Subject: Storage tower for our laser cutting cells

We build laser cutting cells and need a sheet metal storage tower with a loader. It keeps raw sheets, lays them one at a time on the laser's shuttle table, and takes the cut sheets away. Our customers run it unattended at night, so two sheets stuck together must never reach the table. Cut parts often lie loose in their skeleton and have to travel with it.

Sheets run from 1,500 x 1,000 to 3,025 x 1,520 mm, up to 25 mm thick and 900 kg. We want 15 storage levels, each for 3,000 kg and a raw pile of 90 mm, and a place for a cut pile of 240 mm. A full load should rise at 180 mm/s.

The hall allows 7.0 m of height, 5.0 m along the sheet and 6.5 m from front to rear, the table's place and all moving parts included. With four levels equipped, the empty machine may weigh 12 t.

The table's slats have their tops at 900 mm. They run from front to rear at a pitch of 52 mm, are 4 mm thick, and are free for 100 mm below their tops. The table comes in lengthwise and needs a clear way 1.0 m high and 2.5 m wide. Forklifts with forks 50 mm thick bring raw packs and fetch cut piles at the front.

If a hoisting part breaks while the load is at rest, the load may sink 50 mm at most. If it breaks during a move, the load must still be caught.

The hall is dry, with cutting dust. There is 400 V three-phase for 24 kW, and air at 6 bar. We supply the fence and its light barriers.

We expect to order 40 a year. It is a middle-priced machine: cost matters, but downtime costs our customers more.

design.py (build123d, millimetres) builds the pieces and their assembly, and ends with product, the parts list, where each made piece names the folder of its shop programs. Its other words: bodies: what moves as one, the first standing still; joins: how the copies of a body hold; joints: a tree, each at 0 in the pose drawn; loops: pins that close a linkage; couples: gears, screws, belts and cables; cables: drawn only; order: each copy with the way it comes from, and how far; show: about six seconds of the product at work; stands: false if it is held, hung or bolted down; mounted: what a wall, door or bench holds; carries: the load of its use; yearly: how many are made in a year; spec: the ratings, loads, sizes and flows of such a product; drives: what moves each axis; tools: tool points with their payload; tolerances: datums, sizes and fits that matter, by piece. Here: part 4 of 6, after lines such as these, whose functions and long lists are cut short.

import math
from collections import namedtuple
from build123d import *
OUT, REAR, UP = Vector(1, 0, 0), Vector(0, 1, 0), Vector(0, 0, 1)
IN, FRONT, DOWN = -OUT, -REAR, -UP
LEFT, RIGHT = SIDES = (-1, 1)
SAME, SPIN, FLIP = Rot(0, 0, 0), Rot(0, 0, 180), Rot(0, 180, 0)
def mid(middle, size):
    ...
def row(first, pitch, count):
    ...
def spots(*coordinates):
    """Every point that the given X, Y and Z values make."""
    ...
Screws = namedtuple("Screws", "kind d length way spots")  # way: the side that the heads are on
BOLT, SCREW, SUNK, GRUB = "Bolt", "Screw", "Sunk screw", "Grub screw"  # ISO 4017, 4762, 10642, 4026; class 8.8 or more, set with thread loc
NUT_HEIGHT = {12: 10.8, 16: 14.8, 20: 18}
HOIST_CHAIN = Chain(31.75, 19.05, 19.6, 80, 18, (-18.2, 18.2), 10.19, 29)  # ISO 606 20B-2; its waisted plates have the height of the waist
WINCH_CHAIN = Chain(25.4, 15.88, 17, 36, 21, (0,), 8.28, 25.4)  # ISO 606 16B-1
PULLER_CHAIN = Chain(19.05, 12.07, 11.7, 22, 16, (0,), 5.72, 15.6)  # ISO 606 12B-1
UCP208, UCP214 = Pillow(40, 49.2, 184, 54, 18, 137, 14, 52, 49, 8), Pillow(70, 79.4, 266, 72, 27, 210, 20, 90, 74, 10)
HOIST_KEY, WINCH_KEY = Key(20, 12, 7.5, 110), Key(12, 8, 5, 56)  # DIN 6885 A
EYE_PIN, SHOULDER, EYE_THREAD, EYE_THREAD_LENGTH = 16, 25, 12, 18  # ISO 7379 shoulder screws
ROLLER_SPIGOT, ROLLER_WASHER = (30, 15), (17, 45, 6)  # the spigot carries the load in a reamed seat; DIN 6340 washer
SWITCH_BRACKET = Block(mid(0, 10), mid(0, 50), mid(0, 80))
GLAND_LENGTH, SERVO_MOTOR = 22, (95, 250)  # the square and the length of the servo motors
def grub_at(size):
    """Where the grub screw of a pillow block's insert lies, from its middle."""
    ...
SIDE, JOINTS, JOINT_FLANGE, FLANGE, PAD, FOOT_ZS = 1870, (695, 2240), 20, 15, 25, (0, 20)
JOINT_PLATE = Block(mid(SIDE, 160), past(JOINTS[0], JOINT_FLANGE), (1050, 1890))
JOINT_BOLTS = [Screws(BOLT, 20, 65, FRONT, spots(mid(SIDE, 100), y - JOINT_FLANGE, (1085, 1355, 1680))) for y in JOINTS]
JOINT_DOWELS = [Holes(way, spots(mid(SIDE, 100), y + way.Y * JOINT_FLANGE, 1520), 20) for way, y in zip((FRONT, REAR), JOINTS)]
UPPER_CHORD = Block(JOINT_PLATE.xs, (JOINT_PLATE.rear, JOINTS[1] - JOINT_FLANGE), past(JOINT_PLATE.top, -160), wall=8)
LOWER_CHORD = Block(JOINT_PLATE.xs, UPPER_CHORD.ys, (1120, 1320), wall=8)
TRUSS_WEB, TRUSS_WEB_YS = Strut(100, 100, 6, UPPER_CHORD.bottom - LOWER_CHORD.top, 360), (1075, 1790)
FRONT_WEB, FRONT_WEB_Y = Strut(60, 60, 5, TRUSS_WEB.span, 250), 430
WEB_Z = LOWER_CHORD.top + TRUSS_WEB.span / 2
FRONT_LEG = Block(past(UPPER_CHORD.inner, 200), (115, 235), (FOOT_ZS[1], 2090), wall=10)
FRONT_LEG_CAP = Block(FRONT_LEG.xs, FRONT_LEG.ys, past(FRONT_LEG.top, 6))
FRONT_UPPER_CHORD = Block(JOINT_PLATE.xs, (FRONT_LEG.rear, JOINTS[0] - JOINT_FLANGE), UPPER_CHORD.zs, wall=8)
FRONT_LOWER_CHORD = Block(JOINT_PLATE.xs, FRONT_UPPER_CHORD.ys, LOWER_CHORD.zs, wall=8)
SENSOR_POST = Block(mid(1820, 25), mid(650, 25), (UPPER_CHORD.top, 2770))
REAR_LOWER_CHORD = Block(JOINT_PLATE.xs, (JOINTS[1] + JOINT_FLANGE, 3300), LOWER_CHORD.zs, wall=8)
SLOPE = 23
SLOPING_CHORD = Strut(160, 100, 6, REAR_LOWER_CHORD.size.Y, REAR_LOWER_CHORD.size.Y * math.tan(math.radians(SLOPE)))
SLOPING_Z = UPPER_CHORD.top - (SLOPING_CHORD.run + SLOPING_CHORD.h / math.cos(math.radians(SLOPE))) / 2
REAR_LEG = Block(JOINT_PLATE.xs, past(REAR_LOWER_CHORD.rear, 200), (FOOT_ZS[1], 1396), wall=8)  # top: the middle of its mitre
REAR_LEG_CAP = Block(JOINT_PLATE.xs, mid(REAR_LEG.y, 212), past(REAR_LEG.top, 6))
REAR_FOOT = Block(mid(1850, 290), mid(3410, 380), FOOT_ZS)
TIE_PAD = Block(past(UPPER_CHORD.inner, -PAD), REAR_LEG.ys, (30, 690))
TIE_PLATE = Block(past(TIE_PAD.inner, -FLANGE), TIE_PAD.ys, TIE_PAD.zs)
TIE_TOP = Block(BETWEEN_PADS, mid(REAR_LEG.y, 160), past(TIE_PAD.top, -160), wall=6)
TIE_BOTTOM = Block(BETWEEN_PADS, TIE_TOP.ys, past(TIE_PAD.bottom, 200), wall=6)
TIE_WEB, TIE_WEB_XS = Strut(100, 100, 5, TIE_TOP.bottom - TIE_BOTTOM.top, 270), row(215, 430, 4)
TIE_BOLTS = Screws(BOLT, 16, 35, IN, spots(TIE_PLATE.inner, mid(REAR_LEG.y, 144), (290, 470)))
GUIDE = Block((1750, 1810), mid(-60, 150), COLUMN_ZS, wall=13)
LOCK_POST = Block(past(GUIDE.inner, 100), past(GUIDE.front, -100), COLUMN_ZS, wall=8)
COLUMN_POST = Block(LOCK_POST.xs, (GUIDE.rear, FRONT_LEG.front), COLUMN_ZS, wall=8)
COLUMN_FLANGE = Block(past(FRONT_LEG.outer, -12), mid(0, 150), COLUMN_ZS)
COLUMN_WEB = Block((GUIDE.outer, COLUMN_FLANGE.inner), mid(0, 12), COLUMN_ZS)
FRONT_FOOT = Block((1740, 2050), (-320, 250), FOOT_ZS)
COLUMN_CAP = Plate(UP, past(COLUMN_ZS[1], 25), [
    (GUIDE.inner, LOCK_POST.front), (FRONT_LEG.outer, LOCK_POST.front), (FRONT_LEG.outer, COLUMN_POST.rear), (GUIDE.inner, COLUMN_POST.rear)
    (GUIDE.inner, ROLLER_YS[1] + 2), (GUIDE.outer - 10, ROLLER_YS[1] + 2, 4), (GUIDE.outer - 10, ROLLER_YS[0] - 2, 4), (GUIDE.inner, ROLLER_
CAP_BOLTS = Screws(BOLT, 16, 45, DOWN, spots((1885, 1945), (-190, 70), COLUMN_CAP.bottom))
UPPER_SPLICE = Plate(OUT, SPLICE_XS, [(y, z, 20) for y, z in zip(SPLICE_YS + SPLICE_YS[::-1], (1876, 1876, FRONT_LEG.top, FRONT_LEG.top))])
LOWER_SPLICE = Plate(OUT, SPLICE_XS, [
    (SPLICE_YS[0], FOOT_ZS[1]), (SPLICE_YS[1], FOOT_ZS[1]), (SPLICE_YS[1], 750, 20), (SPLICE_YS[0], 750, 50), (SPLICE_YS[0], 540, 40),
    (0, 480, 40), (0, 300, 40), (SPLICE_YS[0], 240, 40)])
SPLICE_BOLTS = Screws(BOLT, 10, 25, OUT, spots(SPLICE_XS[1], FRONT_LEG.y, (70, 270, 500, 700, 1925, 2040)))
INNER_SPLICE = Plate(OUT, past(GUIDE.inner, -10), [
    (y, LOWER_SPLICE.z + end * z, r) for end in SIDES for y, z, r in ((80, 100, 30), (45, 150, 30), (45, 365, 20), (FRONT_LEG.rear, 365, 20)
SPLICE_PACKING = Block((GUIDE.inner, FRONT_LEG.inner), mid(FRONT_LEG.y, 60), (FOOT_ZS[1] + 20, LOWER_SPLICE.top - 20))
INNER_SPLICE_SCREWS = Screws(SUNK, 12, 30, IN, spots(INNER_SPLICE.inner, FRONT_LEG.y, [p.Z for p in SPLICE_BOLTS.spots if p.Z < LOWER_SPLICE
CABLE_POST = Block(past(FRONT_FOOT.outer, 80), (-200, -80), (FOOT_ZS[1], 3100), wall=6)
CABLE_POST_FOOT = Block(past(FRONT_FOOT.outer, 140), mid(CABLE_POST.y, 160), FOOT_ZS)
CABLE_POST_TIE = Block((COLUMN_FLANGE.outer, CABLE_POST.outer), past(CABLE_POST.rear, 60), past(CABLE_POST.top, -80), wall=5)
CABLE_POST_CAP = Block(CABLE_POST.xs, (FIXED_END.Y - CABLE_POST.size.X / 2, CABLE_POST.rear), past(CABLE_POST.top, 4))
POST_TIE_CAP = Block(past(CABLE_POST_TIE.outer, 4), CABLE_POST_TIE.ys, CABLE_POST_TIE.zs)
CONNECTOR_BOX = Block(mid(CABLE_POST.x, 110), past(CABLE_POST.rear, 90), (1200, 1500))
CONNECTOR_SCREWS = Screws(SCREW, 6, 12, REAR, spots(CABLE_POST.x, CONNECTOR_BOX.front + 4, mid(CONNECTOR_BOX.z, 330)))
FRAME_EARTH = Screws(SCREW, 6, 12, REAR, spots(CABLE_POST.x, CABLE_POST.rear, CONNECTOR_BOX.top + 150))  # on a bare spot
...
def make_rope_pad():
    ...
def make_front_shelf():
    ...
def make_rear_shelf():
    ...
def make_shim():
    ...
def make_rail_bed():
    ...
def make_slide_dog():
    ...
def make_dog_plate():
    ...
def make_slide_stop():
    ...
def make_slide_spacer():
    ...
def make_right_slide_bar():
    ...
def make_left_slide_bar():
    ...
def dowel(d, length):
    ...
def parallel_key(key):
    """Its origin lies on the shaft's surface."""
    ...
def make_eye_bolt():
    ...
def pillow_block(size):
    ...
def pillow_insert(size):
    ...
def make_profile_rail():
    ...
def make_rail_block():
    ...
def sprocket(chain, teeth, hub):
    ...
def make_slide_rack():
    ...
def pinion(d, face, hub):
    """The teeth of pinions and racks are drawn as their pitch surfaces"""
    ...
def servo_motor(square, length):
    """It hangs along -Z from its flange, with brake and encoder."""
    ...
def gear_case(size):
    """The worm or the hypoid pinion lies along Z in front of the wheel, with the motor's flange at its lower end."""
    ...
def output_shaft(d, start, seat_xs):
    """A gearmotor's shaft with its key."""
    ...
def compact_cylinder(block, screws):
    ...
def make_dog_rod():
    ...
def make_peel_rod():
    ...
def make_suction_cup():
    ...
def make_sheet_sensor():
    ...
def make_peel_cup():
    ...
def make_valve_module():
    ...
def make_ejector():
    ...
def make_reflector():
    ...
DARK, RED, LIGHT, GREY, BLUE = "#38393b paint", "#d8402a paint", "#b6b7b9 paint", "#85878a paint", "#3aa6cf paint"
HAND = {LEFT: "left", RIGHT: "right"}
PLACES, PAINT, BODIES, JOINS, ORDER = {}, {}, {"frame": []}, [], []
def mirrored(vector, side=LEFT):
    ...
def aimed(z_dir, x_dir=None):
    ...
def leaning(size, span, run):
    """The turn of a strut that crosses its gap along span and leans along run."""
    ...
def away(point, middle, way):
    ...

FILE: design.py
class Unit:
    """Pieces that are put together in one place, step by step. While its side is LEFT, places and ways are mirrored."""

    def __init__(self, name, side=None, body="frame", paint=DARK, shift=(0, 0, 0)):
        self.name, self.side = f"{HAND[side]} {name}" if side else name, side or RIGHT
        self.body, self.paint, self.shift, self.steps, self.own = body, paint, Vector(shift), [], {}

    def step(self, copies, way, travel, then=()):
        moves = [list(mirrored(move, self.side)) for move in (way * travel, *then)]
        self.steps.append({"put": copies, **({"path": moves} if then else {"from": list(mirrored(way, self.side)), "travel": travel})})

    def join(self, copy, at, names, kind):
        """Joins a copy to the nearest copy of each name, in this unit if it has one; a name given twice means the nearest two."""
        for name in dict.fromkeys(names):
            nearest = sorted(self.own.get(name, range(len(PLACES[name]))), key=lambda k: (PLACES[name][k].position - at.position).length)
            JOINS.extend([copy, f"{name}-{k + 1}", kind] for k in nearest[:names.count(name)])

    def put(self, name, place, way=UP, to=(), by="weld", x=None, y=None, z=None, turn=SAME, twin=None, travel=200, then=(), body=None):
        """One step: copies at a block, a point or several points, or in rows along x, y and z. Without a way they come with the step before."""
        points = place if isinstance(place, list) else [getattr(place, "at", place)]
        copies = []
        for point in (p for base in points for p in spots(*(b if given is None else given for b, given in zip(base, (x, y, z))))):
            at = Pos(point + self.shift) * turn
            if self.side == LEFT:
                plane = Plane(at)
                at = Plane(mirrored(plane.origin), -mirrored(plane.x_dir), mirrored(plane.z_dir)).location * (twin or getattr(place, "twin", SAME))
            self.own.setdefault(name, []).append(len(PLACES.setdefault(name, [])))
            PLACES[name].append(at)
            copies.append(f"{name}-{len(PLACES[name])}")
            self.join(copies[-1], at, [to] if isinstance(to, str) else to, by)
        PAINT.setdefault(name, self.paint)
        BODIES.setdefault((body or self.body).format(HAND[self.side]), []).extend(copies)
        if way is None:
            self.steps[-1]["put"] += copies
        else:
            self.step(copies, way, travel, then)
        return copies

    def screw(self, screws, grip=0, then=lambda p: (), nut_then=None, body=None):
        """With a grip, the screws get nuts. then: the further moves that lead out from a screw's place."""
        batches = [(f"{screws.kind} M{screws.d}x{screws.length}", screws.way, 0, then)]
        if grip:
            batches.append((f"Nut M{screws.d}", -screws.way, grip, nut_then or then))
        for name, way, depth, route in batches:
            routes = {}
            for point in screws.spots:
                routes.setdefault(tuple(route(point)), []).append(point - screws.way * depth)
            for moves, points in routes.items():
                self.put(name, points, way, turn=aimed(way), travel=screws.length - depth + 2, then=moves, body=body)

    def wind(self, name, place, turn=SAME):
        self.steps[-1] = {"put": self.put(name, place, turn=turn), "in_place": "wound"}

    def take(self, unit, way, travel=200, then=()):
        ORDER.append({"group": unit.name, "steps": unit.steps})
        self.step(["@" + unit.name], way, travel, then)

    def pins(self, name, holes, length, to, **more):
        """Pins that are driven in until their ends lie at the given spots."""
        self.put(name, holes.spots, holes.way, to, "press", turn=aimed(-holes.way), travel=length + 2, **more)

    def rollers(self, bolts, wall):
        """Track rollers stand with their spigots in a wall; a bolt and a washer draw each one home."""
        way = bolts.way
        self.put("Track roller", [p - way * (ROLLER_WASHER[2] + wall) for p in bolts.spots], -way, turn=aimed(UP, -way), twin=SPIN)
        self.put("Roller washer", bolts.spots, way, turn=aimed(-way), travel=20)
        self.screw(bolts)

    def switch(self, place, way, **more):
        self.put("Inductive switch", place, way, turn=aimed(way), travel=60, **more)
        self.put("Switch plug", place, None, turn=aimed(way), **more)

    def grub(self, hub, place, turn=SAME, **more):
        """The grub screw that holds a keyed hub on its shaft."""
        d, length = hub.grub
        self.put(f"{GRUB} M{d}x{length}", place, (turn * Pos(DOWN)).position, turn=turn * Pos(hub.grub_x, 0, -grub_seat(hub) - length) * aimed(DOWN), travel=60, **more)

    def pillow(self, name, size, place, way, turn=SAME, travel=200):
        """A pillow block; a grub screw holds its insert on the shaft."""
        self.put(name, place, way, turn=turn, travel=travel, body="frame")
        self.put(name + " insert", place, None, turn=turn, twin=SPIN)
        self.put(f"{GRUB} M{size.grub}x{(size.ring - size.bore) // 2}", place, UP, turn=turn * Pos(grub_at(size)))


ALONG_Y = Rot(0, 0, 90)
site = Unit("site")
site.steps = ORDER

# Columns and base
for side in SIDES:
    site.side = side
    column = Unit("column", side)
    column.put("Front foot", FRONT_FOOT, twin=FLIP)
    column.put("Guide channel", GUIDE, UP, "Front foot", twin=SPIN)
    column.put("Lock post", LOCK_POST, FRONT, ["Front foot", "Guide channel"])
    for z in row(LOCK_RACK.z, LOCK_RACK.size.Z, LOCK_RACKS):
        column.put("Lock rack", LOCK_RACK, FRONT, "Lock post", z=z)
    column.put("Column post", COLUMN_POST, REAR, ["Front foot", "Guide channel"])
    column.put("Column web", COLUMN_WEB, OUT, ["Front foot", "Guide channel"])
    column.put("Column flange", COLUMN_FLANGE, OUT, ["Front foot", "Column web"])
    column.put("Column cap", COLUMN_CAP, UP, ["Lock post", "Column post", "Column flange"])
    column.put("Upper splice", UPPER_SPLICE, OUT, "Column flange")
    column.put("Lower splice", LOWER_SPLICE, OUT, "Column flange")
    column.put("Inner splice", INNER_SPLICE, IN, "Column post", twin=FLIP)
    if side == RIGHT:
        column.put("Cable post foot", CABLE_POST_FOOT, OUT, "Front foot")
        column.put("Cable post", CABLE_POST, OUT, "Cable post foot")
        column.put("Cable post tie", CABLE_POST_TIE, OUT, ["Cable post", "Column flange"])
        column.put("Cable post cap", CABLE_POST_CAP, UP, "Cable post")
        column.put("Post tie cap", POST_TIE_CAP, OUT, "Cable post tie")
    else:
        column.put("Limit flag", LIMIT_FLAG, REAR, "Column post", z=LIMIT_FLAG_ZS)
    site.take(column, UP)

    frame = Unit("front leg frame", side)
    frame.put("Front lower chord", FRONT_LOWER_CHORD)
    frame.put("Front web", Vector(SIDE, FRONT_WEB_Y, WEB_Z), UP, "Front lower chord", turn=leaning(FRONT_WEB, UP, REAR))
    frame.put("Front upper chord", FRONT_UPPER_CHORD, UP, "Front web")
    frame.put("Front leg", FRONT_LEG, FRONT, ["Front lower chord", "Front upper chord"], twin=SPIN)
    frame.put("Splice packing", SPLICE_PACKING, IN, "Front leg", twin=SPIN)
    frame.put("Front leg cap", FRONT_LEG_CAP, UP, "Front leg")
    frame.put("Joint plate", JOINT_PLATE, REAR, ["Front lower chord", "Front upper chord"], y=JOINT_PLATE.y - JOINT_FLANGE)
    frame.put("Sensor post", SENSOR_POST, UP, "Front upper chord")
    site.take(frame, REAR, 400)
    site.screw(SPLICE_BOLTS)
    site.screw(INNER_SPLICE_SCREWS)

    truss = Unit("side truss", side)
    truss.put("Lower chord", LOWER_CHORD)
    for y, run in zip(TRUSS_WEB_YS, (FRONT, REAR)):
        truss.put("Truss web", Vector(SIDE, y, WEB_Z), UP, "Lower chord", turn=leaning(TRUSS_WEB, UP, run))
    truss.put("Upper chord", UPPER_CHORD, UP, 2 * ["Truss web"], twin=FLIP)
    for y, way in ((JOINT_PLATE.y, FRONT), (JOINTS[1] - JOINT_FLANGE / 2, REAR)):
        truss.put("Joint plate", JOINT_PLATE, way, ["Lower chord", "Upper chord"], y=y)
    truss.put("Upright pad", UPRIGHT_PAD, UP, "Upper chord", y=UPRIGHTS)
    truss.put("Bay pad", BAY_PAD, IN, "Upper chord", y=BAY_BEAM_YS)
    truss.put("Front shelf", FRONT_SHELF, DOWN, "Lower chord")
    truss.put("Comb bracket foot", COMB_BRACKET_FOOT, IN, "Upper chord")
    truss.put("Comb bracket", COMB_BRACKET, IN, "Comb bracket foot")
    site.take(truss, UP, 1100)
    site.screw(JOINT_BOLTS[0], 2 * JOINT_FLANGE)
    site.pins("Joint dowel", JOINT_DOWELS[0], 2 * JOINT_FLANGE, 2 * ["Joint plate"])

    frame = Unit("rear leg frame", side)
    frame.put("Rear foot", REAR_FOOT)
    frame.put("Rear leg", REAR_LEG, UP, "Rear foot")
    frame.put("Rear lower chord", REAR_LOWER_CHORD, FRONT, "Rear leg")
    frame.put("Sloping chord", Vector(SIDE, REAR_LOWER_CHORD.y, SLOPING_Z), UP, "Rear leg", turn=leaning(SLOPING_CHORD, REAR, DOWN))
    frame.put("Rear leg cap", Vector(SIDE, REAR_LEG.y, REAR_LEG.top), UP, "Rear leg", turn=Rot(-SLOPE, 0, 0) * Pos(0, 0, REAR_LEG_CAP.size.Z / 2))
    frame.put("Joint plate", JOINT_PLATE, FRONT, ["Rear lower chord", "Sloping chord"], y=JOINTS[1] + JOINT_FLANGE / 2)
    frame.put("Tie pad", TIE_PAD, IN, "Rear leg")
    frame.put("Rear shelf", REAR_SHELF, IN, ["Rear lower chord", "Rear leg"])
    frame.put("Low gusset", LOW_GUSSET, IN, "Sloping chord")
    site.take(frame, REAR)
    site.screw(JOINT_BOLTS[1], 2 * JOINT_FLANGE)
    site.pins("Joint dowel", JOINT_DOWELS[1], 2 * JOINT_FLANGE, 2 * ["Joint plate"])

tie = Unit("rear tie")
tie.put("Tie bottom", TIE_BOTTOM)
for tie.side in SIDES:
    for xs, run in ((TIE_WEB_XS[::2], OUT), (TIE_WEB_XS[1::2], IN)):
        tie.put("Tie web", spots(xs, TIE_TOP.y, TIE_BOTTOM.top + TIE_WEB.span / 2), UP, "Tie bottom", turn=leaning(TIE_WEB, UP, run))
tie.put("Tie top", TIE_TOP, UP, 2 * len(TIE_WEB_XS) * ["Tie web"])
for tie.side in SIDES:
    tie.put("Tie plate", TIE_PLATE, OUT, ["Tie bottom", "Tie top"])
site.take(tie, REAR, 400)
for site.side in SIDES:
    site.screw(TIE_BOLTS)

# Cassette slide
for site.side in SIDES:
    site.put("Shim", SHIM, IN, y=SHIM_YS, twin=FLIP)
    site.put("Rail bed", RAIL_BED, IN, twin=FLIP)
    site.screw(BED_BOLTS, then=lambda p: (IN * 300,))
    site.put("Reflector", REFLECTOR, UP, "Front shelf", "glue")
    site.put("Profile rail", PROFILE_RAIL)
    site.screw(PROFILE_RAIL_SCREWS)
    site.put("Rail block", RAIL_BLOCK, REAR, y=SLIDE_BLOCK_YS, travel=PROFILE_RAIL.size.Y, body="{} slide")
    site.put("Slide stop", SLIDE_STOP, y=SLIDE_STOP_YS)
    site.screw(SLIDE_STOP_SCREWS)
    site.put("Slide spacer", SLIDE_SPACER, IN)
    site.put("Slide gearbox", SLIDE_GEAR_AT, DOWN, turn=aimed(REAR, UP))
    site.put("Slide servo", SLIDE_GEAR_AT, None, turn=aimed(REAR, UP) * Pos(0, -SLIDE_WORM.offset, -SLIDE_WORM.length))
    site.put("Slide output", SLIDE_GEAR_AT, None, turn=aimed(FRONT, UP), twin=SPIN, body="{} slide pinion")
    site.screw(SLIDE_GEAR_BOLTS, then=lambda p: (UP * 60, IN * 300, UP * 900))
    site.put("Slide pinion", SLIDE_GEAR_AT, UP, z=SLIDE_RACK.z, turn=aimed(FRONT, UP), twin=SPIN, body="{} slide pinion")
    site.grub(SLIDE_PINION, SLIDE_GEAR_AT, aimed(FRONT, UP), z=SLIDE_RACK.z, body="{} slide pinion")
    carriage = Unit("slide carriage", site.side, "{} slide")
    carriage.put(f"{HAND[site.side].title()} slide bar", SLIDE_BAR)
    carriage.put("Slide rack", SLIDE_RACK, DOWN)
    carriage.screw(SLIDE_RACK_SCREWS)
    carriage.put("Slide dog", SLIDE_DOG)
    carriage.put("Dog plate", DOG_PLATE, twin=FLIP)
    carriage.screw(DOG_BOLTS)
    carriage.put("Dog cylinder", DOG_CYLINDER)
    carriage.put("Dog rod", DOG_AT, None, body="{} dog pin")
    carriage.screw(DOG_SCREWS)
    site.take(carriage, REAR, 2800)
    site.screw(RAIL_BLOCK_SCREWS, body="{} slide")

# Vacuum frame, the two beams over it, and its winch
vacuum = Unit("vacuum frame", body="vacuum frame", paint=RED)
vacuum.put("Vacuum beam", VACUUM_BEAM, y=VACUUM_BEAM_YS[0], turn=SPIN)
vacuum.put("Vacuum beam", VACUUM_BEAM, None, y=VACUUM_BEAM_YS[1])
vacuum.put("Bar end", BAR_END, UP, "Vacuum beam", x=CUP_XS, y=mid(BAY_Y, CUP_BAR.size.Y + BAR_END.size.Y))
for bolts in CUP_BAR_BOLTS:
    vacuum.put("Bolt sleeve", [p - bolts.way * BOLT_SLEEVE.rear for p in bolts.spots], bolts.way, travel=60)
    vacuum.screw(bolts)
vacuum.put("Cup bar", CUP_BAR, UP, 2 * ["Bar end"], x=CUP_XS)
vacuum.put("Rope pad", ROPE_PAD, UP, "Cup bar", x=mid(0, 2 * ROPE_X), y=ROPE_YS)

vacuum.put("Ejector plate", EJECTOR_PLATE, UP, 2 * ["Cup bar"])
vacuum.side = LEFT
vacuum.put("Peel bracket", PEEL_BRACKET, FRONT, "Vacuum beam", twin=SPIN)
for vacuum.side in SIDES:
    vacuum.put("Vacuum cap", VACUUM_CAP, OUT, "Vacuum beam", y=VACUUM_BEAM_YS)
vacuum.put("Eye bolt", spots(mid(0, 2 * ROPE_X), EYE_YS, ROPE_PAD.top))
vacuum.put("Suction cup", spots(CUP_XS, CUP_YS, CUP_BAR.bottom), DOWN)
vacuum.put("Nut M16", spots(CUP_XS, CUP_YS, CUP_BAR.top))
vacuum.side = LEFT
vacuum.put("Sheet sensor", PROBE_AT, DOWN)
vacuum.put("Nut M16", PROBE_AT, z=PEEL_BRACKET.top)
vacuum.put("Peel cylinder", PEEL_CYLINDER)
vacuum.put("Peel rod", PEEL_AT, None, body="peel cup")
vacuum.screw(PEEL_SCREWS)
vacuum.put("Peel cup", PEEL_AT, DOWN, body="peel cup")
vacuum.side = RIGHT
vacuum.put("Ejector", EJECTOR)
vacuum.screw(EJECTOR_SCREWS)
site.take(vacuum, FRONT, 2600)
bay = Unit("bay frame")
bay.put("Hose bridge", HOSE_BRIDGE)
for name, block, way, seat_y, dock_y in zip(("Front bay beam", "Rear bay beam"), (FRONT_BAY_BEAM, REAR_BAY_BEAM), (FRONT, REAR), WINCH_PILLOW_YS, VACUUM_BEAM_YS):
    bay.put(name, block, way, "Hose bridge")
    bay.put("Winch seat", WINCH_SEAT, UP, name, x=WINCH_XS, y=seat_y)
    bay.put("Dock pin", DOCK_PIN, DOWN, name, y=dock_y, turn=FLIP)
    for bay.side in SIDES:
        bay.put("Bay plate", BAY_PLATE, OUT, name, y=block.y)
bay.put("Winch flange", WINCH_FLANGE, REAR, "Rear bay beam")
for bay.side in SIDES:
    bay.put("Comb seat", COMB_SEAT, UP, "Front bay beam")
    bay.put("Stop pad", STOP_PAD, REAR, "Rear bay beam")
bay.put("Beam cover", BEAM_COVER, FRONT, x=BEAM_COVER_XS)
bay.put("Round cover", ROUND_COVER, FRONT)
for screws in (BEAM_COVER_SCREWS, ROUND_COVER_SCREWS):
    bay.screw(screws)
site.take(bay, UP, 400)
for site.side in SIDES:
    site.screw(BAY_BOLTS)
    site.put("Valve module", BASE_MODULE, IN, turn=SPIN, twin=SPIN)
    site.screw(BASE_MODULE_SCREWS)
for name, block in (("Driven shaft", DRIVEN_SHAFT), ("Winch shaft", WINCH_SHAFT)):
    winch = Unit(name.lower(), body=name.lower())
    winch.put(name, block)
    winch.put("Winch key", spots(block.x, WINCH_KEY_YS, block.top), UP, name, "press", turn=ALONG_Y)
    winch.put("Winch sprocket", block, REAR, y=WINCH_CHAIN_Y, turn=ALONG_Y, travel=520)
    winch.grub(WINCH_HUB, block, ALONG_Y, y=WINCH_CHAIN_Y)
    winch.put("Drum", block, FRONT, y=ROPE_YS, turn=ALONG_Y, travel=1150)
    winch.grub(DRUM_HUB, block, ALONG_Y, y=ROPE_YS)
    for y, way in zip(WINCH_PILLOW_YS, (FRONT, REAR)):
        winch.pillow("Pillow block", UCP208, Vector(block.x, y, AXLE_Z), way, ALONG_Y, 350)
    if block is DRIVEN_SHAFT:
        winch.put("Winch key", spots(block.x, WINCH_GEAR_KEY_YS, block.top), UP, name, "press", turn=ALONG_Y)
    site.take(winch, UP)
site.screw(WINCH_PILLOW_BOLTS)
site.put("Winch gearbox", WINCH_GEAR_AT, REAR, turn=aimed(OUT, REAR), travel=250)
site.put("Winch motor", WINCH_GEAR_AT, None, turn=aimed(OUT, REAR) * Pos(0, -WINCH_WORM.offset, -WINCH_WORM.length))
site.put("Winch sleeve", WINCH_GEAR_AT, None, turn=ALONG_Y, body="driven shaft")
site.screw(WINCH_GEAR_BOLTS)
site.grub(WINCH_SLEEVE, WINCH_GEAR_AT, ALONG_Y, body="driven shaft")
site.wind("Winch chain", Vector(sum(WINCH_XS) / 2, WINCH_CHAIN_Y, AXLE_Z), ALONG_Y)

# Stripper comb
LEVER_TURN = Rot(-COMB_FOLD / 2, 0, 0)
comb = Unit("comb", body="comb", paint=RED)
comb.put("Comb beam", COMB_BEAM)
comb.put("Finger", FINGER, UP, "Comb beam", x=FINGER_XS)
for comb.side in SIDES:
    comb.put("Comb crank", COMB_CRANK, OUT, "Comb beam")
    comb.put("Comb axle", COMB_AXLE, OUT, "Comb crank", turn=LEVER_TURN, twin=SPIN)
for comb.side in SIDES:
    comb.pillow("Pillow block", UCP208, Vector(COMB_SEAT.x, COMB_Y, AXLE_Z), OUT)
    comb.put("Comb lever", COMB_AXLE, OUT, x=COMB_LEVER.x, turn=LEVER_TURN * Pos(0, COMB_LEVER.y, COMB_LEVER.z))
    comb.put("Lever pin", COMB_AXLE, REAR.rotate(Axis.X, -COMB_FOLD / 2), "Comb lever", "press", x=COMB_LEVER.x,
             turn=LEVER_TURN * Pos(0, COMB_LEVER.rear, 0) * aimed(FRONT))
site.take(comb, UP, 400)
for site.side in SIDES:
    site.screw(COMB_PILLOW_BOLTS)
    site.put("Comb cylinder", COMB_BARREL_EYE + IN * SHOULDER / 2, turn=aimed(OUT, DOWN), body="{} comb cylinder")
    site.put("Comb cylinder rod", COMB_BARREL_EYE + IN * SHOULDER / 2, None, turn=aimed(OUT, DOWN), body="{} comb rod")
    site.put("Shoulder screw", COMB_BARREL_EYE, IN, turn=aimed(IN), travel=45)
    site.put("Shoulder screw", COMB_ROD_EYE, OUT, turn=aimed(OUT), travel=45, body="comb")


# Rack
def out_of_upright(point):
    return away(point, min(UPRIGHTS, key=lambda y: abs(y - point.Y)), REAR) * 110, OUT * 400


for side in SIDES:
    site.side = side
    for part, web, inner, outer, brace, name, heights, plates, bolts, grip in (
            ("Low", LOW_WEB, LOW_INNER_FLANGE, LOW_OUTER_FLANGE, SHORT_BRACE, "Short brace", SHORT_BRACE_Z, ("Upright plate", "Splice plate"), UPRIGHT_BOLTS, 0),
            ("High", HIGH_WEB, HIGH_INNER_FLANGE, HIGH_OUTER_FLANGE, LONG_BRACE, "Long brace", LONG_BRACE_ZS, ("Splice plate", "Upright plate"), LADDER_BOLTS, 2 * FLANGE)):
        ladder = Unit(f"{part.lower()} ladder", side)
        ladder.put(f"{part} web", web, y=UPRIGHTS)
        for way, run in ((IN, UP), (OUT, DOWN)):
            ladder.put(name, spots(SIDE + way.X * brace.w / 2, BAY_Y, heights), way, 2 * [f"{part} web"], turn=leaning(brace, REAR, run))
        if part == "High":
            ladder.put("Mid tie", MID_TIE, OUT, 2 * ["High web"], twin=SPIN)
        ladder.put(f"{part} inner flange", inner, IN, f"{part} web", y=UPRIGHTS)
        ladder.put(f"{part} outer flange", outer, OUT, f"{part} web", y=UPRIGHTS)
        for plate_name, way, z in zip(plates, (DOWN, UP), mid(web.z, web.size.Z + FLANGE)):
            ladder.put(plate_name, UPRIGHT_PLATE, way, [f"{part} inner flange", f"{part} outer flange"], y=UPRIGHTS, z=z)
        if part == "Low":
            ladder.put("Ladder tie", LADDER_TIE, UP, 2 * ["Splice plate"])
            ladder.put("Level eye hanger", LEVEL_EYE_HANGER, IN, "Ladder tie")
        site.take(ladder, UP)
        site.screw(bolts, grip, out_of_upright)
    site.put("Level eye", LEVEL_EYE, OUT, twin=SPIN)
    site.screw(LEVEL_EYE_SCREWS)
    for level in [UNLOADING_LEVEL] + LEVELS:
        rail = Unit(f"rail at {level}", side, paint=LIGHT, shift=(0, 0, level - LEVELS[0]))
        rail.put("Rail", RAIL)
        rail.put("Rail stop", RAIL_STOP, UP, "Rail")
        site.take(rail, REAR, 2800)
    site.screw(RAIL_BOLTS, then=lambda p: (REAR * 1500,) if p.Y > BAY_Y else (FRONT * 400, IN * 400, FRONT * 1000))


def cassette(name, body, shift):
    unit = Unit(name, body=body, paint=RED, shift=shift)
    unit.put("Cassette rib", CASSETTE_RIB, y=CASSETTE_RIB_YS)
    for unit.side in SIDES:
        unit.put("Cassette side", CASSETTE_SIDE, OUT, len(CASSETTE_RIB_YS) * ["Cassette rib"])
        unit.put("Runner", RUNNER, UP, "Cassette side", twin=FLIP)
        unit.put("Hook", HOOK, FRONT, "Cassette side")
        for way, y in zip((FRONT, REAR), mid(CASSETTE_Y, CASSETTE_DEPTH - CASSETTE_CAP.size.Y)):
            unit.put("Cassette cap", CASSETTE_CAP, way, "Cassette side", y=y)
    for unit.side in SIDES:
        unit.put("Slide strip", SLIDE_STRIP, DOWN, "Rail" if body == "frame" else (), "rests")
        unit.screw(STRIP_SCREWS)
    return unit


for level in STORED:
    stored = cassette(f"cassette at {level}", "frame", (0, PULLER_STROKE, level - LEDGE_Z))
    if level in LOADED:
        stored.put("Sheet", SHEET, UP, len(CASSETTE_RIB_YS) * ["Cassette rib"], "rests")
    site.take(stored, UP, RAIL_STOP.size.Z + 5, [REAR * 2800])

# Floor frame and pin cart
floor = Unit("floor frame")
floor.put("Floor beam", FLOOR_BEAM)
floor.put("Floor lug", FLOOR_LUG, FRONT, "Floor beam")
for floor.side in SIDES:
    floor.put("Floor foot", FLOOR_FOOT, OUT, "Floor beam")
    floor.put("Landing", LANDING, UP, "Floor beam")
    floor.put("Floor pin", FLOOR_PIN, UP, "Floor beam")
    floor.put("Track", TRACK, FRONT, "Floor beam", twin=FLIP)
    floor.put("Track foot", TRACK_FOOT, OUT, "Track", twin=FLIP)
    floor.put("Switch foot", SWITCH_FOOT, REAR, "Floor foot")
    for place, foot in zip(CART_SWITCHES, ("Track foot", "Switch foot")):
        floor.put("Switch bracket", place + IN * SWITCH_BRACKET.outer, UP, foot)
floor.put("Cable grommet", FLOOR_CABLE_HOLES.spots, FRONT, "Floor beam", "press", turn=aimed(FRONT))
site.take(floor, FRONT)
for side in SIDES:
    site.side = side
    track = Unit("rear track", side)
    track.put("Rear track", REAR_TRACK, twin=FLIP)
    track.put("Track foot", TRACK_FOOT, OUT, "Rear track", y=REAR_TRACK.y, twin=FLIP)
    site.take(track, UP)
cart = Unit("cart", body="cart", paint=RED)
cart.put("Cart flange", CART_FLANGE, y=CART_BEAM_YS)
cart.put("Cart web", CART_WEB, UP, "Cart flange", y=CART_BEAM_YS)
cart.put("Drawbar", DRAWBAR, REAR, "Cart web")
cart.put("Cart rib", CART_RIB, UP, 2 * ["Cart web"], x=CART_RIB_XS)
for name, length in (("Long cart top", CART_TOPS[0].size.X), ("Short cart top", CART_TOPS[1].size.X), ("Middle cart top", CART_TOPS[2].size.X)):
    cart.put(name, CART_TOPS[0], UP, "Cart web", x=[top.x for top in CART_TOPS if top.size.X == length], y=CART_BEAM_YS)
for way, y in zip((FRONT, REAR), mid(CART_RIB.y, CART_RIB.size.Y + CART_RIB_CAP.size.Y)):
    cart.put("Cart rib cap", CART_RIB_CAP, way, "Cart rib", x=CART_RIB_XS, y=y)
cart.put("Cart pin", CART_PIN, UP, "Cart rib", x=CART_RIB_XS, y=CART_PIN_YS)
cart.put("Wide pin", WIDE_PIN, UP, "Cart rib", x=CART_RIB_XS)
small_xs = [SMALL_POST.x + CART_RIB_XS[k] - CART_RIB_XS[0] for k in SMALL_POST_RIBS]
cart.put("Small post", SMALL_POST, UP, "Cart rib", x=small_xs)
cart.put("Small cap", SMALL_CAP, UP, "Small post", x=small_xs)
cart.put("Guard stay", GUARD_STAY, FRONT, "Cart rib", x=[x for k in GUARD_RIBS for x in mid(CART_RIB_XS[k], CART_RIB.size.X + GUARD_STAY.size.X)])
cart.put("Guard", GUARD, FRONT, 2 * len(GUARD_RIBS) * ["Guard stay"])
cart.put("Thin pin", THIN_PIN, UP, "Cart rib", x=[x + THIN_PIN.x for x in CART_RIB_XS], travel=450)
for cart.side in SIDES:
    cart.put("Guard cap", GUARD_CAP, OUT, "Guard")
    cart.put("Wheel pad", WHEEL_PAD, DOWN, "Cart rib", y=WHEEL_YS)
    cart.put("Wheel tab", WHEEL_TAB, DOWN, "Wheel pad", y=WHEEL_YS)
    cart.put("Cart end", CART_END, OUT, ["Cart flange", "Cart web"], y=CART_BEAM_YS)
    cart.put("Outrigger", OUTRIGGER, OUT, "Cart end")
    cart.put("Outrigger top", OUTRIGGER_TOP, UP, ["Cart end", "Outrigger"])
    cart.put("Outrigger cap", OUTRIGGER_CAP, UP, "Outrigger top")
    cart.put("Feeler post", FEELER_POST, OUT, "Outrigger", twin=SPIN)
    cart.put("Feeler cap", FEELER_CAP, UP, "Feeler post", twin=SPIN)
    cart.put("Feeler foot", FEELER_FOOT, DOWN, "Feeler post")
for cart.side in SIDES:
    cart.put("Feeler rod", FEELER_ROD, OUT, travel=35, then=[FRONT * 100, OUT * 200])
    cart.screw(FEELER_BOLT)
cart.put("Small rod", SMALL_ROD, IN, x=[spot.X for spot in SMALL_BOLT.spots], travel=30, then=[UP * 500])
cart.screw(SMALL_BOLT)
cart.put("Locating post", LOCATING_POST, UP, "Cart rib", "rests", x=[CART_RIB_XS[k] + LOCATING_POST.x for k in LOCATING_RIBS], travel=450)
for cart.side in SIDES:
    cart.rollers(WHEEL_BOLTS, WHEEL_TAB.size.X)
site.take(cart, FRONT, 115, [UP * 600])
site.put("Cart cylinder", CART_BARREL_EYE + UP * SHOULDER / 2, UP, travel=800, body="cart cylinder")
site.put("Cart cylinder rod", CART_BARREL_EYE + UP * SHOULDER / 2, None, body="cart rod")
site.put("Shoulder screw", CART_BARREL_EYE)
site.put("Shoulder screw", CART_ROD_EYE, body="cart")
for site.side in SIDES:
    site.put("Track stop", CART_STOPS, OUT, travel=60)
    site.screw(CART_STOP_SCREWS)
    site.switch(CART_SWITCHES, OUT)

# Lift
lift = Unit("lift", body="lift", paint=RED)
for name, block, end, end_block, at in (("Lower member", LOWER_MEMBER, "Member plate", MEMBER_PLATE, LOWER_MEMBER), ("Upper member", UPPER_MEMBER, "Member plate", MEMBER_PLATE, UPPER_MEMBER),
                                        ("Front beam", FRONT_BEAM, "Front beam plate", FRONT_BEAM_PLATE, FRONT_BEAM_PLATE)):
    member = Unit(name.lower(), body="lift", paint=RED)
    member.put(name, block)
    for member.side in SIDES:
        member.put(end, end_block, OUT, name, y=at.y, z=at.z)
        if block is LOWER_MEMBER:
            member.put("Comb pad", COMB_PAD, REAR, name)
        if block is FRONT_BEAM:
            member.put("Wide grommet", FRONT_BEAM_HOLE.spots, OUT, end, "press", turn=aimed(OUT))
    lift.take(member, UP)

for side in SIDES:
    lift.side = side
    arm = Unit("arm", side, "lift", RED)
    arm.put("Cheek", CHEEK)
    arm.put("Fork channel", FORK_CHANNEL, IN, "Cheek", twin=FLIP)
    arm.put("Ledge", LEDGE, IN, "Cheek")
    arm.put("Wear strip", WEAR_STRIP, UP, "Ledge")
    arm.put("Runner guide", RUNNER_GUIDE, UP, "Cheek", twin=SPIN)
    arm.put("Cassette stop", CASSETTE_STOP, FRONT, "Ledge", twin=SPIN)
    arm.put("Gear block", GEAR_BLOCK, IN, "Cheek")
    arm.put("Gear ring", GEAR_RING, IN, "Gear block")
    arm.put("Standoff", STANDOFF, IN, "Cheek", y=STANDOFF_YS)
    arm.put("Puller bar", PULLER_BAR, IN, len(STANDOFF_YS) * ["Standoff"])
    arm.put("Long flap", LONG_FLAP, OUT, "Cheek")
    arm.put("Short flap", SHORT_FLAP, OUT, "Cheek")
    arm.put("Chain block", CHAIN_BLOCK, OUT, "Cheek", twin=SPIN)
    arm.put("Lock block", LOCK_BLOCK, OUT, "Cheek", twin=FLIP)
    arm.put("Switch bracket", TOOTH_SWITCH_AT + REAR * SWITCH_BRACKET.outer, UP, "Lock block", turn=ALONG_Y)
    arm.put("Buffer shelf", BUFFER_SHELF, OUT, "Cheek", twin=SPIN)
    arm.put("Buffer gusset", BUFFER_GUSSET, OUT, ["Cheek", "Buffer shelf"], y=mid(BUFFER.y, BUFFER_SHELF.size.Y - 3 * BUFFER_GUSSET.size.Y))
    if side == LEFT:
        arm.put("Cable support", CABLE_SUPPORT, OUT, "Cheek")
        arm.put("Cable tray", CABLE_TRAY, DOWN, ["Cable support", "Cheek"])
        arm.put("Arm lug", ARM_LUG, OUT, "Cheek", z=ARM_LUG_ZS)
        arm.put("Arm bracket", ARM_BRACKET, OUT, "Cheek", twin=FLIP)
        for z, way in zip(ARM_LUG_ZS, (DOWN, UP)):
            arm.put("Arm bush", Vector(ARM_POST.x, ARM_POST.y, z) + way * FLANGE / 2, way, "Arm lug", "press", turn=aimed(way), travel=30)
    else:
        arm.put("Carrier arm", CARRIER_ARM, OUT, "Cheek")
        arm.put("Terminal box", TERMINAL_BOX)
        arm.screw(TERMINAL_SCREWS)
        arm.screw(LIFT_EARTH)
    arm.put("Track stop", FORK_STOPS[0], IN, travel=300)
    arm.screw(FORK_STOP_SCREWS[0])
    arm.put("Guide roller", ROLLER_FLANGE, OUT, z=ROLLER_ZS, twin=SPIN)
    arm.screw(ROLLER_BOLTS)
    arm.put("Fork rack", FORK_RACK, IN, twin=FLIP, travel=300)
    arm.screw(FORK_RACK_SCREWS)
    arm.put("Side guide", SIDE_GUIDE, IN, twin=SPIN)
    arm.screw(SIDE_GUIDE_SCREWS)
    arm.screw(STOP_BOLT)
    arm.put("Buffer", BUFFER, DOWN)
    arm.screw(BUFFER_BOLT)
    arm.put("Valve module", LIFT_MODULE, OUT, twin=SPIN)
    arm.screw(LIFT_MODULE_SCREWS)
    arm.put("Cover", COVER, OUT)
    arm.screw(COVER_SCREWS)
    arm.put("Lock cylinder", LOCK_CYLINDER, FRONT, travel=100)
    arm.put("Lock rod", LOCK_PIN, None, y=LOCK_PIN.front, body="{} lock pin")
    arm.screw(LOCK_SCREWS)
    arm.put("Lock pin", LOCK_PIN, REAR, body="{} lock pin", travel=100)
    arm.switch(TOOTH_SWITCH_AT, FRONT)
    hanger = Unit("hanger", side, "lift", GREY)
    hanger.put("Chain spacer", CHAIN_SPACER)
    for way, x in zip((IN, OUT), HANGER_XS):
        hanger.put("Hanger", HANGER, way, "Chain spacer", x=x)
    hanger.put("Tie rod", TIE_RODS, travel=60)
    for z in (HANGER_TOP, ANCHOR_LINK.bottom - NUT_HEIGHT[TIE_ROD]):
        hanger.put(f"Nut M{TIE_ROD}", TIE_RODS, z=z, travel=TIE_ROD_LENGTH)
    hanger.put("Anchor link", ANCHOR_LINK, twin=FLIP)
    hanger.put(f"Nut M{TIE_ROD}", TIE_RODS, z=ANCHOR_LINK.top)
    arm.take(hanger, OUT)
    arm.screw(HANGER_BOLTS)
    arm.put("Diamond plate", DIAMOND, OUT, twin=SPIN)
    arm.screw(DIAMOND_SCREWS)

    arm.put("Puller gearbox", PULLER_GEAR_AT, OUT, travel=40, then=[FRONT * 200])
    arm.put("Puller servo", PULLER_GEAR_AT, None, turn=Pos(0, -PULLER_GEAR.offset, -PULLER_GEAR.length))
    arm.put("Puller sleeve", PULLER_GEAR_AT, None, twin=SPIN, body="{} puller shaft")
    arm.screw(PULLER_GEAR_BOLTS)
    shaft = Unit("puller shaft", side, "{} puller shaft")
    shaft.put("Puller shaft", PULLER_SHAFT, twin=SPIN)
    shaft.put("Puller key", spots(PULLER_KEY_XS, PULLER_SHAFT.y, PULLER_SHAFT.top), UP, "Puller shaft", "press")
    shaft.put("Puller key", spots(PULLER_X, PULLER_SHAFT.y, PULLER_SHAFT.bottom), DOWN, "Puller shaft", "press", turn=FLIP)
    shaft.put("Puller sprocket", PULLER_SHAFT, IN, x=PULLER_X, twin=SPIN)
    shaft.grub(PULLER_HUB, PULLER_SHAFT, x=PULLER_X)
    arm.take(shaft, IN, 300)
    arm.grub(PULLER_SLEEVE, PULLER_GEAR_AT, body="{} puller shaft")
    bearing_at = Vector(BEARING_PLATE.outer, PULLER_SHAFT.y, PULLER_Z)
    holder = Unit("puller bearing", side, "lift", RED)
    holder.put("Bearing plate", BEARING_PLATE)
    holder.put("Bearing outer ring", bearing_at, IN, "Bearing plate", "press", turn=aimed(IN))
    holder.put("Bearing inner ring", bearing_at, None, "Puller shaft", "press", turn=aimed(IN), body="{} puller shaft")
    arm.put("Bearing spacer", BEARING_SPACER, IN)
    arm.take(holder, IN)
    arm.screw(BEARING_PLATE_BOLTS)
    for screws, turn in zip(GUIDE_SCREWS, (SAME, FLIP)):
        arm.put("Chain guide", CHAIN_GUIDE, screws.way, z=PULLER_Z + screws.way.Z * (CHAIN_GUIDE.z - PULLER_Z), turn=turn)
        arm.screw(screws)
    catch = Unit("catch", side, "{} catch", RED)
    catch.put("Shoe", SHOE)
    catch.put("Catch link", CATCH_LINK, DOWN, "Shoe")
    catch.put("Shoe lip", SHOE_LIP, DOWN, "Shoe", x=mid(PULLER_X, 2 * (SHOE_LIP.x - PULLER_X)))
    catch.put("Nose", NOSE, UP, "Shoe")
    catch.put("Catch pin", CATCH_PIN, IN, "Nose", "press", x=CATCH_PIN.inner, turn=aimed(OUT))
    arm.take(catch, REAR, 2500)
    arm.put("Tail plate", TAIL_PLATE, REAR, x=mid(PULLER_X, PULLER_BAR.size.X + TAIL_PLATE.size.X))
    arm.screw(TAIL_BOLTS, PULLER_BAR.size.X + 2 * TAIL_PLATE.size.X, nut_then=lambda p: (REAR * 300,))
    arm.put("Tail sprocket", TAIL_PIN.spots, REAR, body="{} tail sprocket")
    arm.put("Tail pin", TAIL_PIN.spots, IN, "Tail plate", "press", turn=aimed(OUT) * Pos(0, 0, -TAIL_PIN_LENGTH / 2))
    arm.wind("Puller chain", Vector(PULLER_X, sum(PULLER_YS) / 2, PULLER_Z))
    arm.pins("Catch link pin", CATCH_LINK_PINS, PULLER_CHAIN.width, "Catch link", body="{} catch", then=[IN * 60])
    lift.take(arm, OUT, 300)
    lift.screw(MEMBER_BOLTS, then=lambda p: (IN * 200, away(p, LEDGE_Z, UP) * 300))
    lift.screw(FRONT_BEAM_BOLTS, then=lambda p: (IN * 150, FRONT * 400))
for lift.side in SIDES:
    lift.put("Tine rest", TINE_REST, REAR)
    lift.put("Clamp strip", CLAMP_STRIP, REAR)
lift.screw(TINE_REST_BOLTS)

fork = Unit("fork", body="fork", paint=RED)
fork.put("Fork beam", FORK_BEAM)
fork.put("Tine", TINE, DOWN, "Fork beam", x=TINE_XS)
for fork.side in SIDES:
    fork.put("Fork end", FORK_END, OUT, "Fork beam")
    fork.put("Fork gusset", FORK_GUSSET, FRONT, ["Fork beam", "Fork end"])
    fork.put("Fork gusset", FORK_GUSSET, REAR, ["Fork beam", "Fork end"], y=2 * FORK_BEAM.y - FORK_GUSSET.y, turn=Rot(180, 0, 0))
fork.put("Wide grommet", FORK_CABLE_HOLE.spots, FRONT, "Fork beam", "press", turn=aimed(FRONT))
for fork.side in SIDES:
    carriage = Unit("fork carriage", fork.side, "fork", RED)
    carriage.put("Carriage", CARRIAGE)
    carriage.put("Fork gearmotor", FORK_DRIVE, IN, twin=SPIN)
    carriage.put("Fork output", FORK_DRIVE, None, twin=SPIN, body="{} fork pinion")
    carriage.screw(FORK_DRIVE_SCREWS)
    carriage.put("Fork pinion", FORK_DRIVE, OUT, x=FORK_PINION_X, twin=SPIN, body="{} fork pinion")
    carriage.grub(FORK_PINION, FORK_DRIVE, x=FORK_PINION_X, body="{} fork pinion")
    carriage.rollers(FORK_ROLLER_BOLTS, CARRIAGE.size.X)
    fork.take(carriage, OUT, 350)
    fork.screw(CARRIAGE_BOLTS, then=lambda p: (away(p, FORK_BEAM.y, REAR) * 100, UP * 300))
    fork.pins("Carriage dowel", CARRIAGE_DOWELS, CARRIAGE_DOWEL_LENGTH, "Fork end")
fork.put("Hand hole plug", HAND_HOLES.spots, REAR, "Fork beam", "press", turn=aimed(REAR))
lift.take(fork, REAR, 2300)
for lift.side in SIDES:
    lift.put("Track stop", FORK_STOPS[1], REAR)
    lift.screw(FORK_STOP_SCREWS[1], then=lambda p: (IN * 10, REAR * 300))
lift.take(cassette("cassette on the lift", "cassette", (0, 0, 0)), UP, 600)

lift.side = LEFT
lift.put("Home switch", HOME_SWITCH.spots, OUT, turn=aimed(OUT))
lift.switch(LIMIT_SWITCH.spots, IN)
lift.put("Fork lock cylinder", FORK_LOCK, OUT, twin=SPIN)
lift.put("Fork lock rod", FORK_LOCK, None, x=CHEEK.inner, twin=SPIN, body="fork lock")
lift.screw(FORK_LOCK_SCREWS)
swing = Unit("referencing arm", LEFT, "referencing arm", LIGHT)
swing.put("Arm post", ARM_POST)
swing.put("Arm lever", ARM_POST, DOWN, "Arm post", z=ARM_LEVER.z, turn=Rot(0, 0, ARM_SWING / 2) * Pos(ARM_LEVER.x - ARM_POST.x, 0, 0), twin=SPIN, travel=250)
swing.put("Arm flag", ARM_FLAG, IN, "Arm post")
swing.put("Arm tip", ARM_TIP, IN, "Arm flag")
lift.take(swing, UP, 400)
lift.put("Shaft collar", ARM_COLLAR, DOWN, twin=SPIN, travel=25, body="referencing arm")
lift.screw(Screws(GRUB, *COLLAR_GRUB, OUT, spots(ARM_POST.outer + COLLAR_GRUB[1], ARM_POST.y, ARM_COLLAR.z)), body="referencing arm")
lift.put("Arm cylinder", ARM_BARREL_EYE + UP * SHOULDER / 2, OUT, body="arm cylinder")
lift.put("Arm cylinder rod", ARM_BARREL_EYE + UP * SHOULDER / 2, None, body="arm rod")
lift.put("Shoulder screw", ARM_BARREL_EYE)
lift.put("Shoulder screw", ARM_ROD_EYE, body="referencing arm")
site.take(lift, UP, 4100)

# Roof and rear bracing
roof = Unit("roof")
roof.put("Roof beam", ROOF_BEAM, y=ROOF_BEAM_YS)
for roof.side in SIDES:
    roof.put("Roof web", ROOF_WEB, OUT, len(ROOF_BEAM_YS) * ["Roof beam"])
    roof.put("Roof bottom flange", ROOF_BOTTOM, DOWN, "Roof web")
    roof.put("Roof top flange", ROOF_TOP, UP, "Roof web", twin=FLIP)
    roof.put("Roof stiffener", ROOF_STIFFENER, OUT, "Roof web", y=[*UPRIGHTS, ROOF_STIFFENER.y])
    roof.put("Roof strip", ROOF_STRIP, UP, "Roof top flange")
    roof.put("Roof lug", ROOF_LUG, UP, "Roof strip", twin=SPIN)
    roof.screw(ROOF_LUG_BOLTS, FLANGE + UPRIGHT_FLANGE, nut_then=lambda p: (OUT * 100,))
    roof.put("Top gusset", TOP_GUSSET, DOWN, ["Roof bottom flange", "Roof beam"])
    roof.put("Stop pad", STOP_PAD, FRONT, "Roof beam", y=BACK_STOP.rear + FLANGE / 2, z=BACK_STOP_ZS[1])
    roof.put("Top eye hanger", TOP_EYE_HANGER, REAR, "Roof beam")
    roof.put("Housing floor", HOUSING_FLOOR, DOWN, "Roof bottom flange")
    roof.put("Housing back", HOUSING_BACK, UP, ["Housing floor", "Roof web"])
    roof.put("Housing front", HOUSING_FRONT, UP, "Housing floor")
    roof.put("Housing side", HOUSING_SIDE, UP, ["Housing floor", "Housing back", "Housing front"], x=mid(CHAIN_X, HOUSING_FLOOR.size.X - HOUSING_WALL))
    roof.put("Housing rib", HOUSING_RIB, DOWN, "Housing floor", x=HOUSING_RIB_XS)
    roof.put("Idler hanger", IDLER_HANGER, DOWN, "Housing floor", x=mid(CHAIN_X, IDLER_WIDTH + IDLER_HANGER.size.X))

roof.put("Fascia", FASCIA, UP, 2 * ["Housing side"])
for site.side, y in zip(SIDES, mid(TOP_GUSSET.y, TOP_GUSSET.size.Y + REAR_BRACE.size.Y)):
    site.put("Rear brace", Vector(0, y, sum(BRACE_ZS) / 2), turn=aimed(BRACE_LINE, REAR.cross(BRACE_LINE)), twin=SPIN, travel=300)
site.take(roof, UP, 600)
for site.side, way, y in zip(SIDES, (FRONT, REAR), mid(TOP_GUSSET.y, TOP_GUSSET.size.Y + 2 * REAR_BRACE.wall)):
    site.screw(BRACE_BOLTS._replace(way=way, spots=[p + REAR * y for p in BRACE_BOLTS.spots]), REAR_BRACE.wall + TOP_GUSSET.size.Y,
               lambda p: (way * 50,), lambda p: (-way * 20, away(p, 0, OUT) * 700))
for site.side in SIDES:
    site.screw(CAP_BOLTS)
    site.screw(ROOF_BOLTS, FLANGE + UPRIGHT_FLANGE, out_of_upright, lambda p: (away(p, SIDE, OUT) * 150, UP * 400))
    site.put("Top eye", TOP_EYE, FRONT)
    site.screw(TOP_EYE_SCREWS)
    site.put("Back stop", BACK_STOP, IN)
for bolts in STOP_POST_BOLTS:
    site.screw(bolts, then=lambda p: (bolts.way * 100,))

# Hoist
hoist = Unit("hoist shaft", body="hoist shaft")
hoist.put("Cross shaft", CROSS_SHAFT)
drive_at = Vector(CHAIN_X, SHAFT_Y, SHAFT_Z)
for hoist.side, name in zip(SIDES, ("Stub shaft", "Drive stub shaft")):
    hoist.put(name, drive_at, OUT, twin=SPIN)
    hoist.put("Cross pin", spots(CROSS_PIN_XS, SHAFT_Y, SHAFT_Z + CROSS_PIN_LENGTH / 2), UP, name, "press", turn=FLIP)
    hoist.pillow("Hoist pillow block", UCP214, Vector(HOIST_PILLOW_XS[0], SHAFT_Y, SHAFT_Z), OUT, travel=620)
    hoist.put("Hoist key", drive_at + UP * UCP214.bore / 2, UP, name, "press")
    hoist.put("Drive sprocket", drive_at, OUT, twin=SPIN, travel=520)
    hoist.grub(DRIVE_HUB, drive_at)
    hoist.pillow("Hoist pillow block", UCP214, Vector(HOIST_PILLOW_XS[1], SHAFT_Y, SHAFT_Z), OUT, travel=420)
hoist.put("Hoist key", drive_at + UP * UCP214.bore / 2, UP, name, "press", x=HOIST_KEY_XS[1:])
site.take(hoist, UP, 300)
for side in SIDES:
    site.side = side
    site.screw(HOIST_PILLOW_BOLTS)
    for name, axle, block, place, way in (("low", "Short axle", SHORT_AXLE, LOW_IDLER, DOWN), ("front", "Long axle", LONG_AXLE, TOP_IDLERS[0], UP),
                                          ("rear", "Long axle", LONG_AXLE, TOP_IDLERS[1], UP)):
        idler = Unit(f"{name} idler", side)
        idler.put(axle, place)
        idler.put("Idler sprocket", place, OUT, body=f"{{}} {name} idler")
        if block is LONG_AXLE:
            for end, x in zip((IN, OUT), mid(CHAIN_X, LONG_AXLE.size.X - IDLER_SPACER.size.X)):
                idler.put("Idler spacer", place, end, x=x)
        site.take(idler, way)
    for bolts in SHORT_AXLE_BOLTS + LONG_AXLE_BOLTS:
        site.screw(bolts)
    site.wind("Hoist chain", drive_at)
    site.pins("Anchor pin", ANCHOR_PINS, HOIST_CHAIN.width, "Anchor link", body="lift", then=[OUT * 40])
site.put("Hoist gearbox", drive_at, OUT, x=GEARBOX.x, travel=320)
site.put("Hoist motor", drive_at, None, x=GEARBOX.x, z=MOTOR_TOP)
site.put("Hoist sleeve", drive_at, None, x=GEARBOX.x, body="hoist shaft")
site.screw(GEARBOX_BOLTS)
site.grub(HOIST_SLEEVE, drive_at, x=GEARBOX.x, body="hoist shaft")
site.put("Connector box", CONNECTOR_BOX, OUT)
site.screw(CONNECTOR_SCREWS)
site.screw(FRAME_EARTH)
site.put("Stop box", STOP_BOX, OUT)
site.put("Stop button", STOP_BOX, None, x=STOP_BOX.outer)
site.screw(STOP_SCREWS)


def copies(name, piece):
    return [place * piece for place in PLACES[name]]


if __name__ == "__main__":
    assembly = Compound(children=[
        *copies("Front foot", make_front_foot()),  # Front foot
        *copies("Guide channel", make_guide_channel()),  # Guide channel
        *copies("Lock post", make_lock_post()),  # Lock post
        *copies("Lock rack", make_lock_rack()),  # Lock rack
        *copies("Column post", make_column_post()),  # Column post
        *copies("Column web", make_column_web()),  # Column web
        *copies("Column flange", make_column_flange()),  # Column flange
        *copies("Column cap", make_column_cap()),  # Column cap
        *copies("Upper splice", make_upper_splice()),  # Upper splice
        *copies("Lower splice", make_lower_splice()),  # Lower splice
        *copies("Inner splice", make_inner_splice()),  # Inner splice
        *copies("Limit flag", make_limit_flag()),  # Limit flag
        *copies("Front lower chord", make_front_lower_chord()),  # Front lower chord
        *copies("Front web", make_front_web()),  # Front web
        *copies("Front upper chord", make_front_upper_chord()),  # Front upper chord
        *copies("Front leg", make_front_leg()),  # Front leg
        *copies("Splice packing", make_splice_packing()),  # Splice packing
        *copies("Front leg cap", make_front_leg_cap()),  # Front leg cap
        *copies("Joint plate", make_joint_plate()),  # Joint plate
        *copies("Joint dowel", dowel(JOINT_DOWELS[0].d, 2 * JOINT_FLANGE)),  # Joint dowel
        *copies("Sensor post", make_sensor_post()),  # Sensor post
        *copies("Lower chord", make_lower_chord()),  # Lower chord
        *copies("Truss web", make_truss_web()),  # Truss web
        *copies("Upper chord", make_upper_chord()),  # Upper chord
        *copies("Upright pad", make_upright_pad()),  # Upright pad
        *copies("Bay pad", make_bay_pad()),  # Bay pad
        *copies("Front shelf", make_front_shelf()),  # Front shelf
        *copies("Comb bracket foot", make_comb_bracket_foot()),  # Comb bracket foot
        *copies("Comb bracket", make_comb_bracket()),  # Comb bracket
        *copies("Rear foot", make_rear_foot()),  # Rear foot
        *copies("Rear leg", make_rear_leg()),  # Rear leg
        *copies("Rear lower chord", make_rear_lower_chord()),  # Rear lower chord
        *copies("Sloping chord", make_sloping_chord()),  # Sloping chord
        *copies("Rear leg cap", make_rear_leg_cap()),  # Rear leg cap
        *copies("Tie pad", make_tie_pad()),  # Tie pad
        *copies("Rear shelf", make_rear_shelf()),  # Rear shelf
        *copies("Slide spacer", make_slide_spacer()),  # Slide spacer
        *copies("Low gusset", make_low_gusset()),  # Low gusset
        *copies("Cable post foot", make_cable_post_foot()),  # Cable post foot
        *copies("Cable post", make_cable_post()),  # Cable post
        *copies("Cable post tie", make_cable_post_tie()),  # Cable post tie
        *copies("Cable post cap", make_cable_post_cap()),  # Cable post cap
        *copies("Post tie cap", make_post_tie_cap()),  # Post tie cap
        *copies("Tie bottom", make_tie_bottom()),  # Tie bottom
        *copies("Tie web", make_tie_web()),  # Tie web
        *copies("Tie top", make_tie_top()),  # Tie top
        *copies("Tie plate", make_tie_plate()),  # Tie plate
        *copies("Shim", make_shim()),  # Shim
        *copies("Rail bed", make_rail_bed()),  # Rail bed
        *copies("Reflector", make_reflector()),  # Reflector
        *copies("Profile rail", make_profile_rail()),  # Profile rail
        *copies("Rail block", make_rail_block()),  # Rail block
        *copies("Slide stop", make_slide_stop()),  # Slide stop
        *copies("Slide gearbox", gear_case(SLIDE_WORM)),  # Slide gearbox
        *copies("Slide servo", servo_motor(*SERVO_MOTOR)),  # Slide servo
        *copies("Slide output", output_shaft(SLIDE_WORM.sleeve, -SLIDE_WORM.width / 2, [SLIDE_RACK.z + z - SLIDE_GEAR_AT.Z for z in SLIDE_PINION.xs])),  # Slide output
        *copies("Slide pinion", pinion(SLIDE_PINION_D, SLIDE_FACE, SLIDE_PINION)),  # Slide pinion
        *copies("Left slide bar", make_left_slide_bar()),  # Left slide bar
        *copies("Slide rack", make_slide_rack()),  # Slide rack
        *copies("Right slide bar", make_right_slide_bar()),  # Right slide bar
        *copies("Slide dog", make_slide_dog()),  # Slide dog
        *copies("Dog plate", make_dog_plate()),  # Dog plate
        *copies("Dog cylinder", compact_cylinder(DOG_CYLINDER, DOG_SCREWS)),  # Dog cylinder
        *copies("Dog rod", make_dog_rod()),  # Dog rod
        *copies("Vacuum beam", make_vacuum_beam()),  # Vacuum beam
        *copies("Cup bar", make_cup_bar()),  # Cup bar
        *copies("Bar end", make_bar_end()),  # Bar end
        *copies("Bolt sleeve", make_bolt_sleeve()),  # Bolt sleeve
        *copies("Rope pad", make_rope_pad()),  # Rope pad
        *copies("Ejector plate", make_ejector_plate()),  # Ejector plate
        *copies("Peel bracket", make_peel_bracket()),  # Peel bracket
        *copies("Vacuum cap", make_vacuum_cap()),  # Vacuum cap
        *copies("Eye bolt", make_eye_bolt()),  # Eye bolt
        *copies("Suction cup", make_suction_cup()),  # Suction cup
        *copies("Sheet sensor", make_sheet_sensor()),  # Sheet sensor
        *copies("Peel cylinder", compact_cylinder(PEEL_CYLINDER, PEEL_SCREWS)),  # Peel cylinder
        *copies("Peel rod", make_peel_rod()),  # Peel rod
        *copies("Peel cup", make_peel_cup()),  # Peel cup
        *copies("Ejector", make_ejector()),  # Ejector
        *copies("Hose bridge", make_hose_bridge()),  # Hose bridge
        *copies("Front bay beam", make_front_bay_beam()),  # Front bay beam
        *copies("Beam cover", make_beam_cover()),  # Beam cover
        *copies("Round cover", make_round_cover()),  # Round cover
        *copies("Winch seat", make_winch_seat()),  # Winch seat
        *copies("Dock pin", make_dock_pin()),  # Dock pin
        *copies("Bay plate", make_bay_plate()),  # Bay plate
        *copies("Rear bay beam", make_rear_bay_beam()),  # Rear bay beam
        *copies("Winch flange", make_winch_flange()),  # Winch flange
        *copies("Comb seat", make_comb_seat()),  # Comb seat
        *copies("Stop pad", make_stop_pad()),  # Stop pad
        *copies("Valve module", make_valve_module()),  # Valve module
        *copies("Driven shaft", make_driven_shaft()),  # Driven shaft
        *copies("Winch key", parallel_key(WINCH_KEY)),  # Winch key
        *copies("Winch sprocket", sprocket(WINCH_CHAIN, WINCH_TEETH, WINCH_HUB)),  # Winch sprocket
        *copies("Drum", make_drum()),  # Drum
        *copies("Pillow block", pillow_block(UCP208)),  # Pillow block
        *copies("Pillow block insert", pillow_insert(UCP208)),  # Pillow block insert
        *copies("Winch shaft", make_winch_shaft()),  # Winch shaft
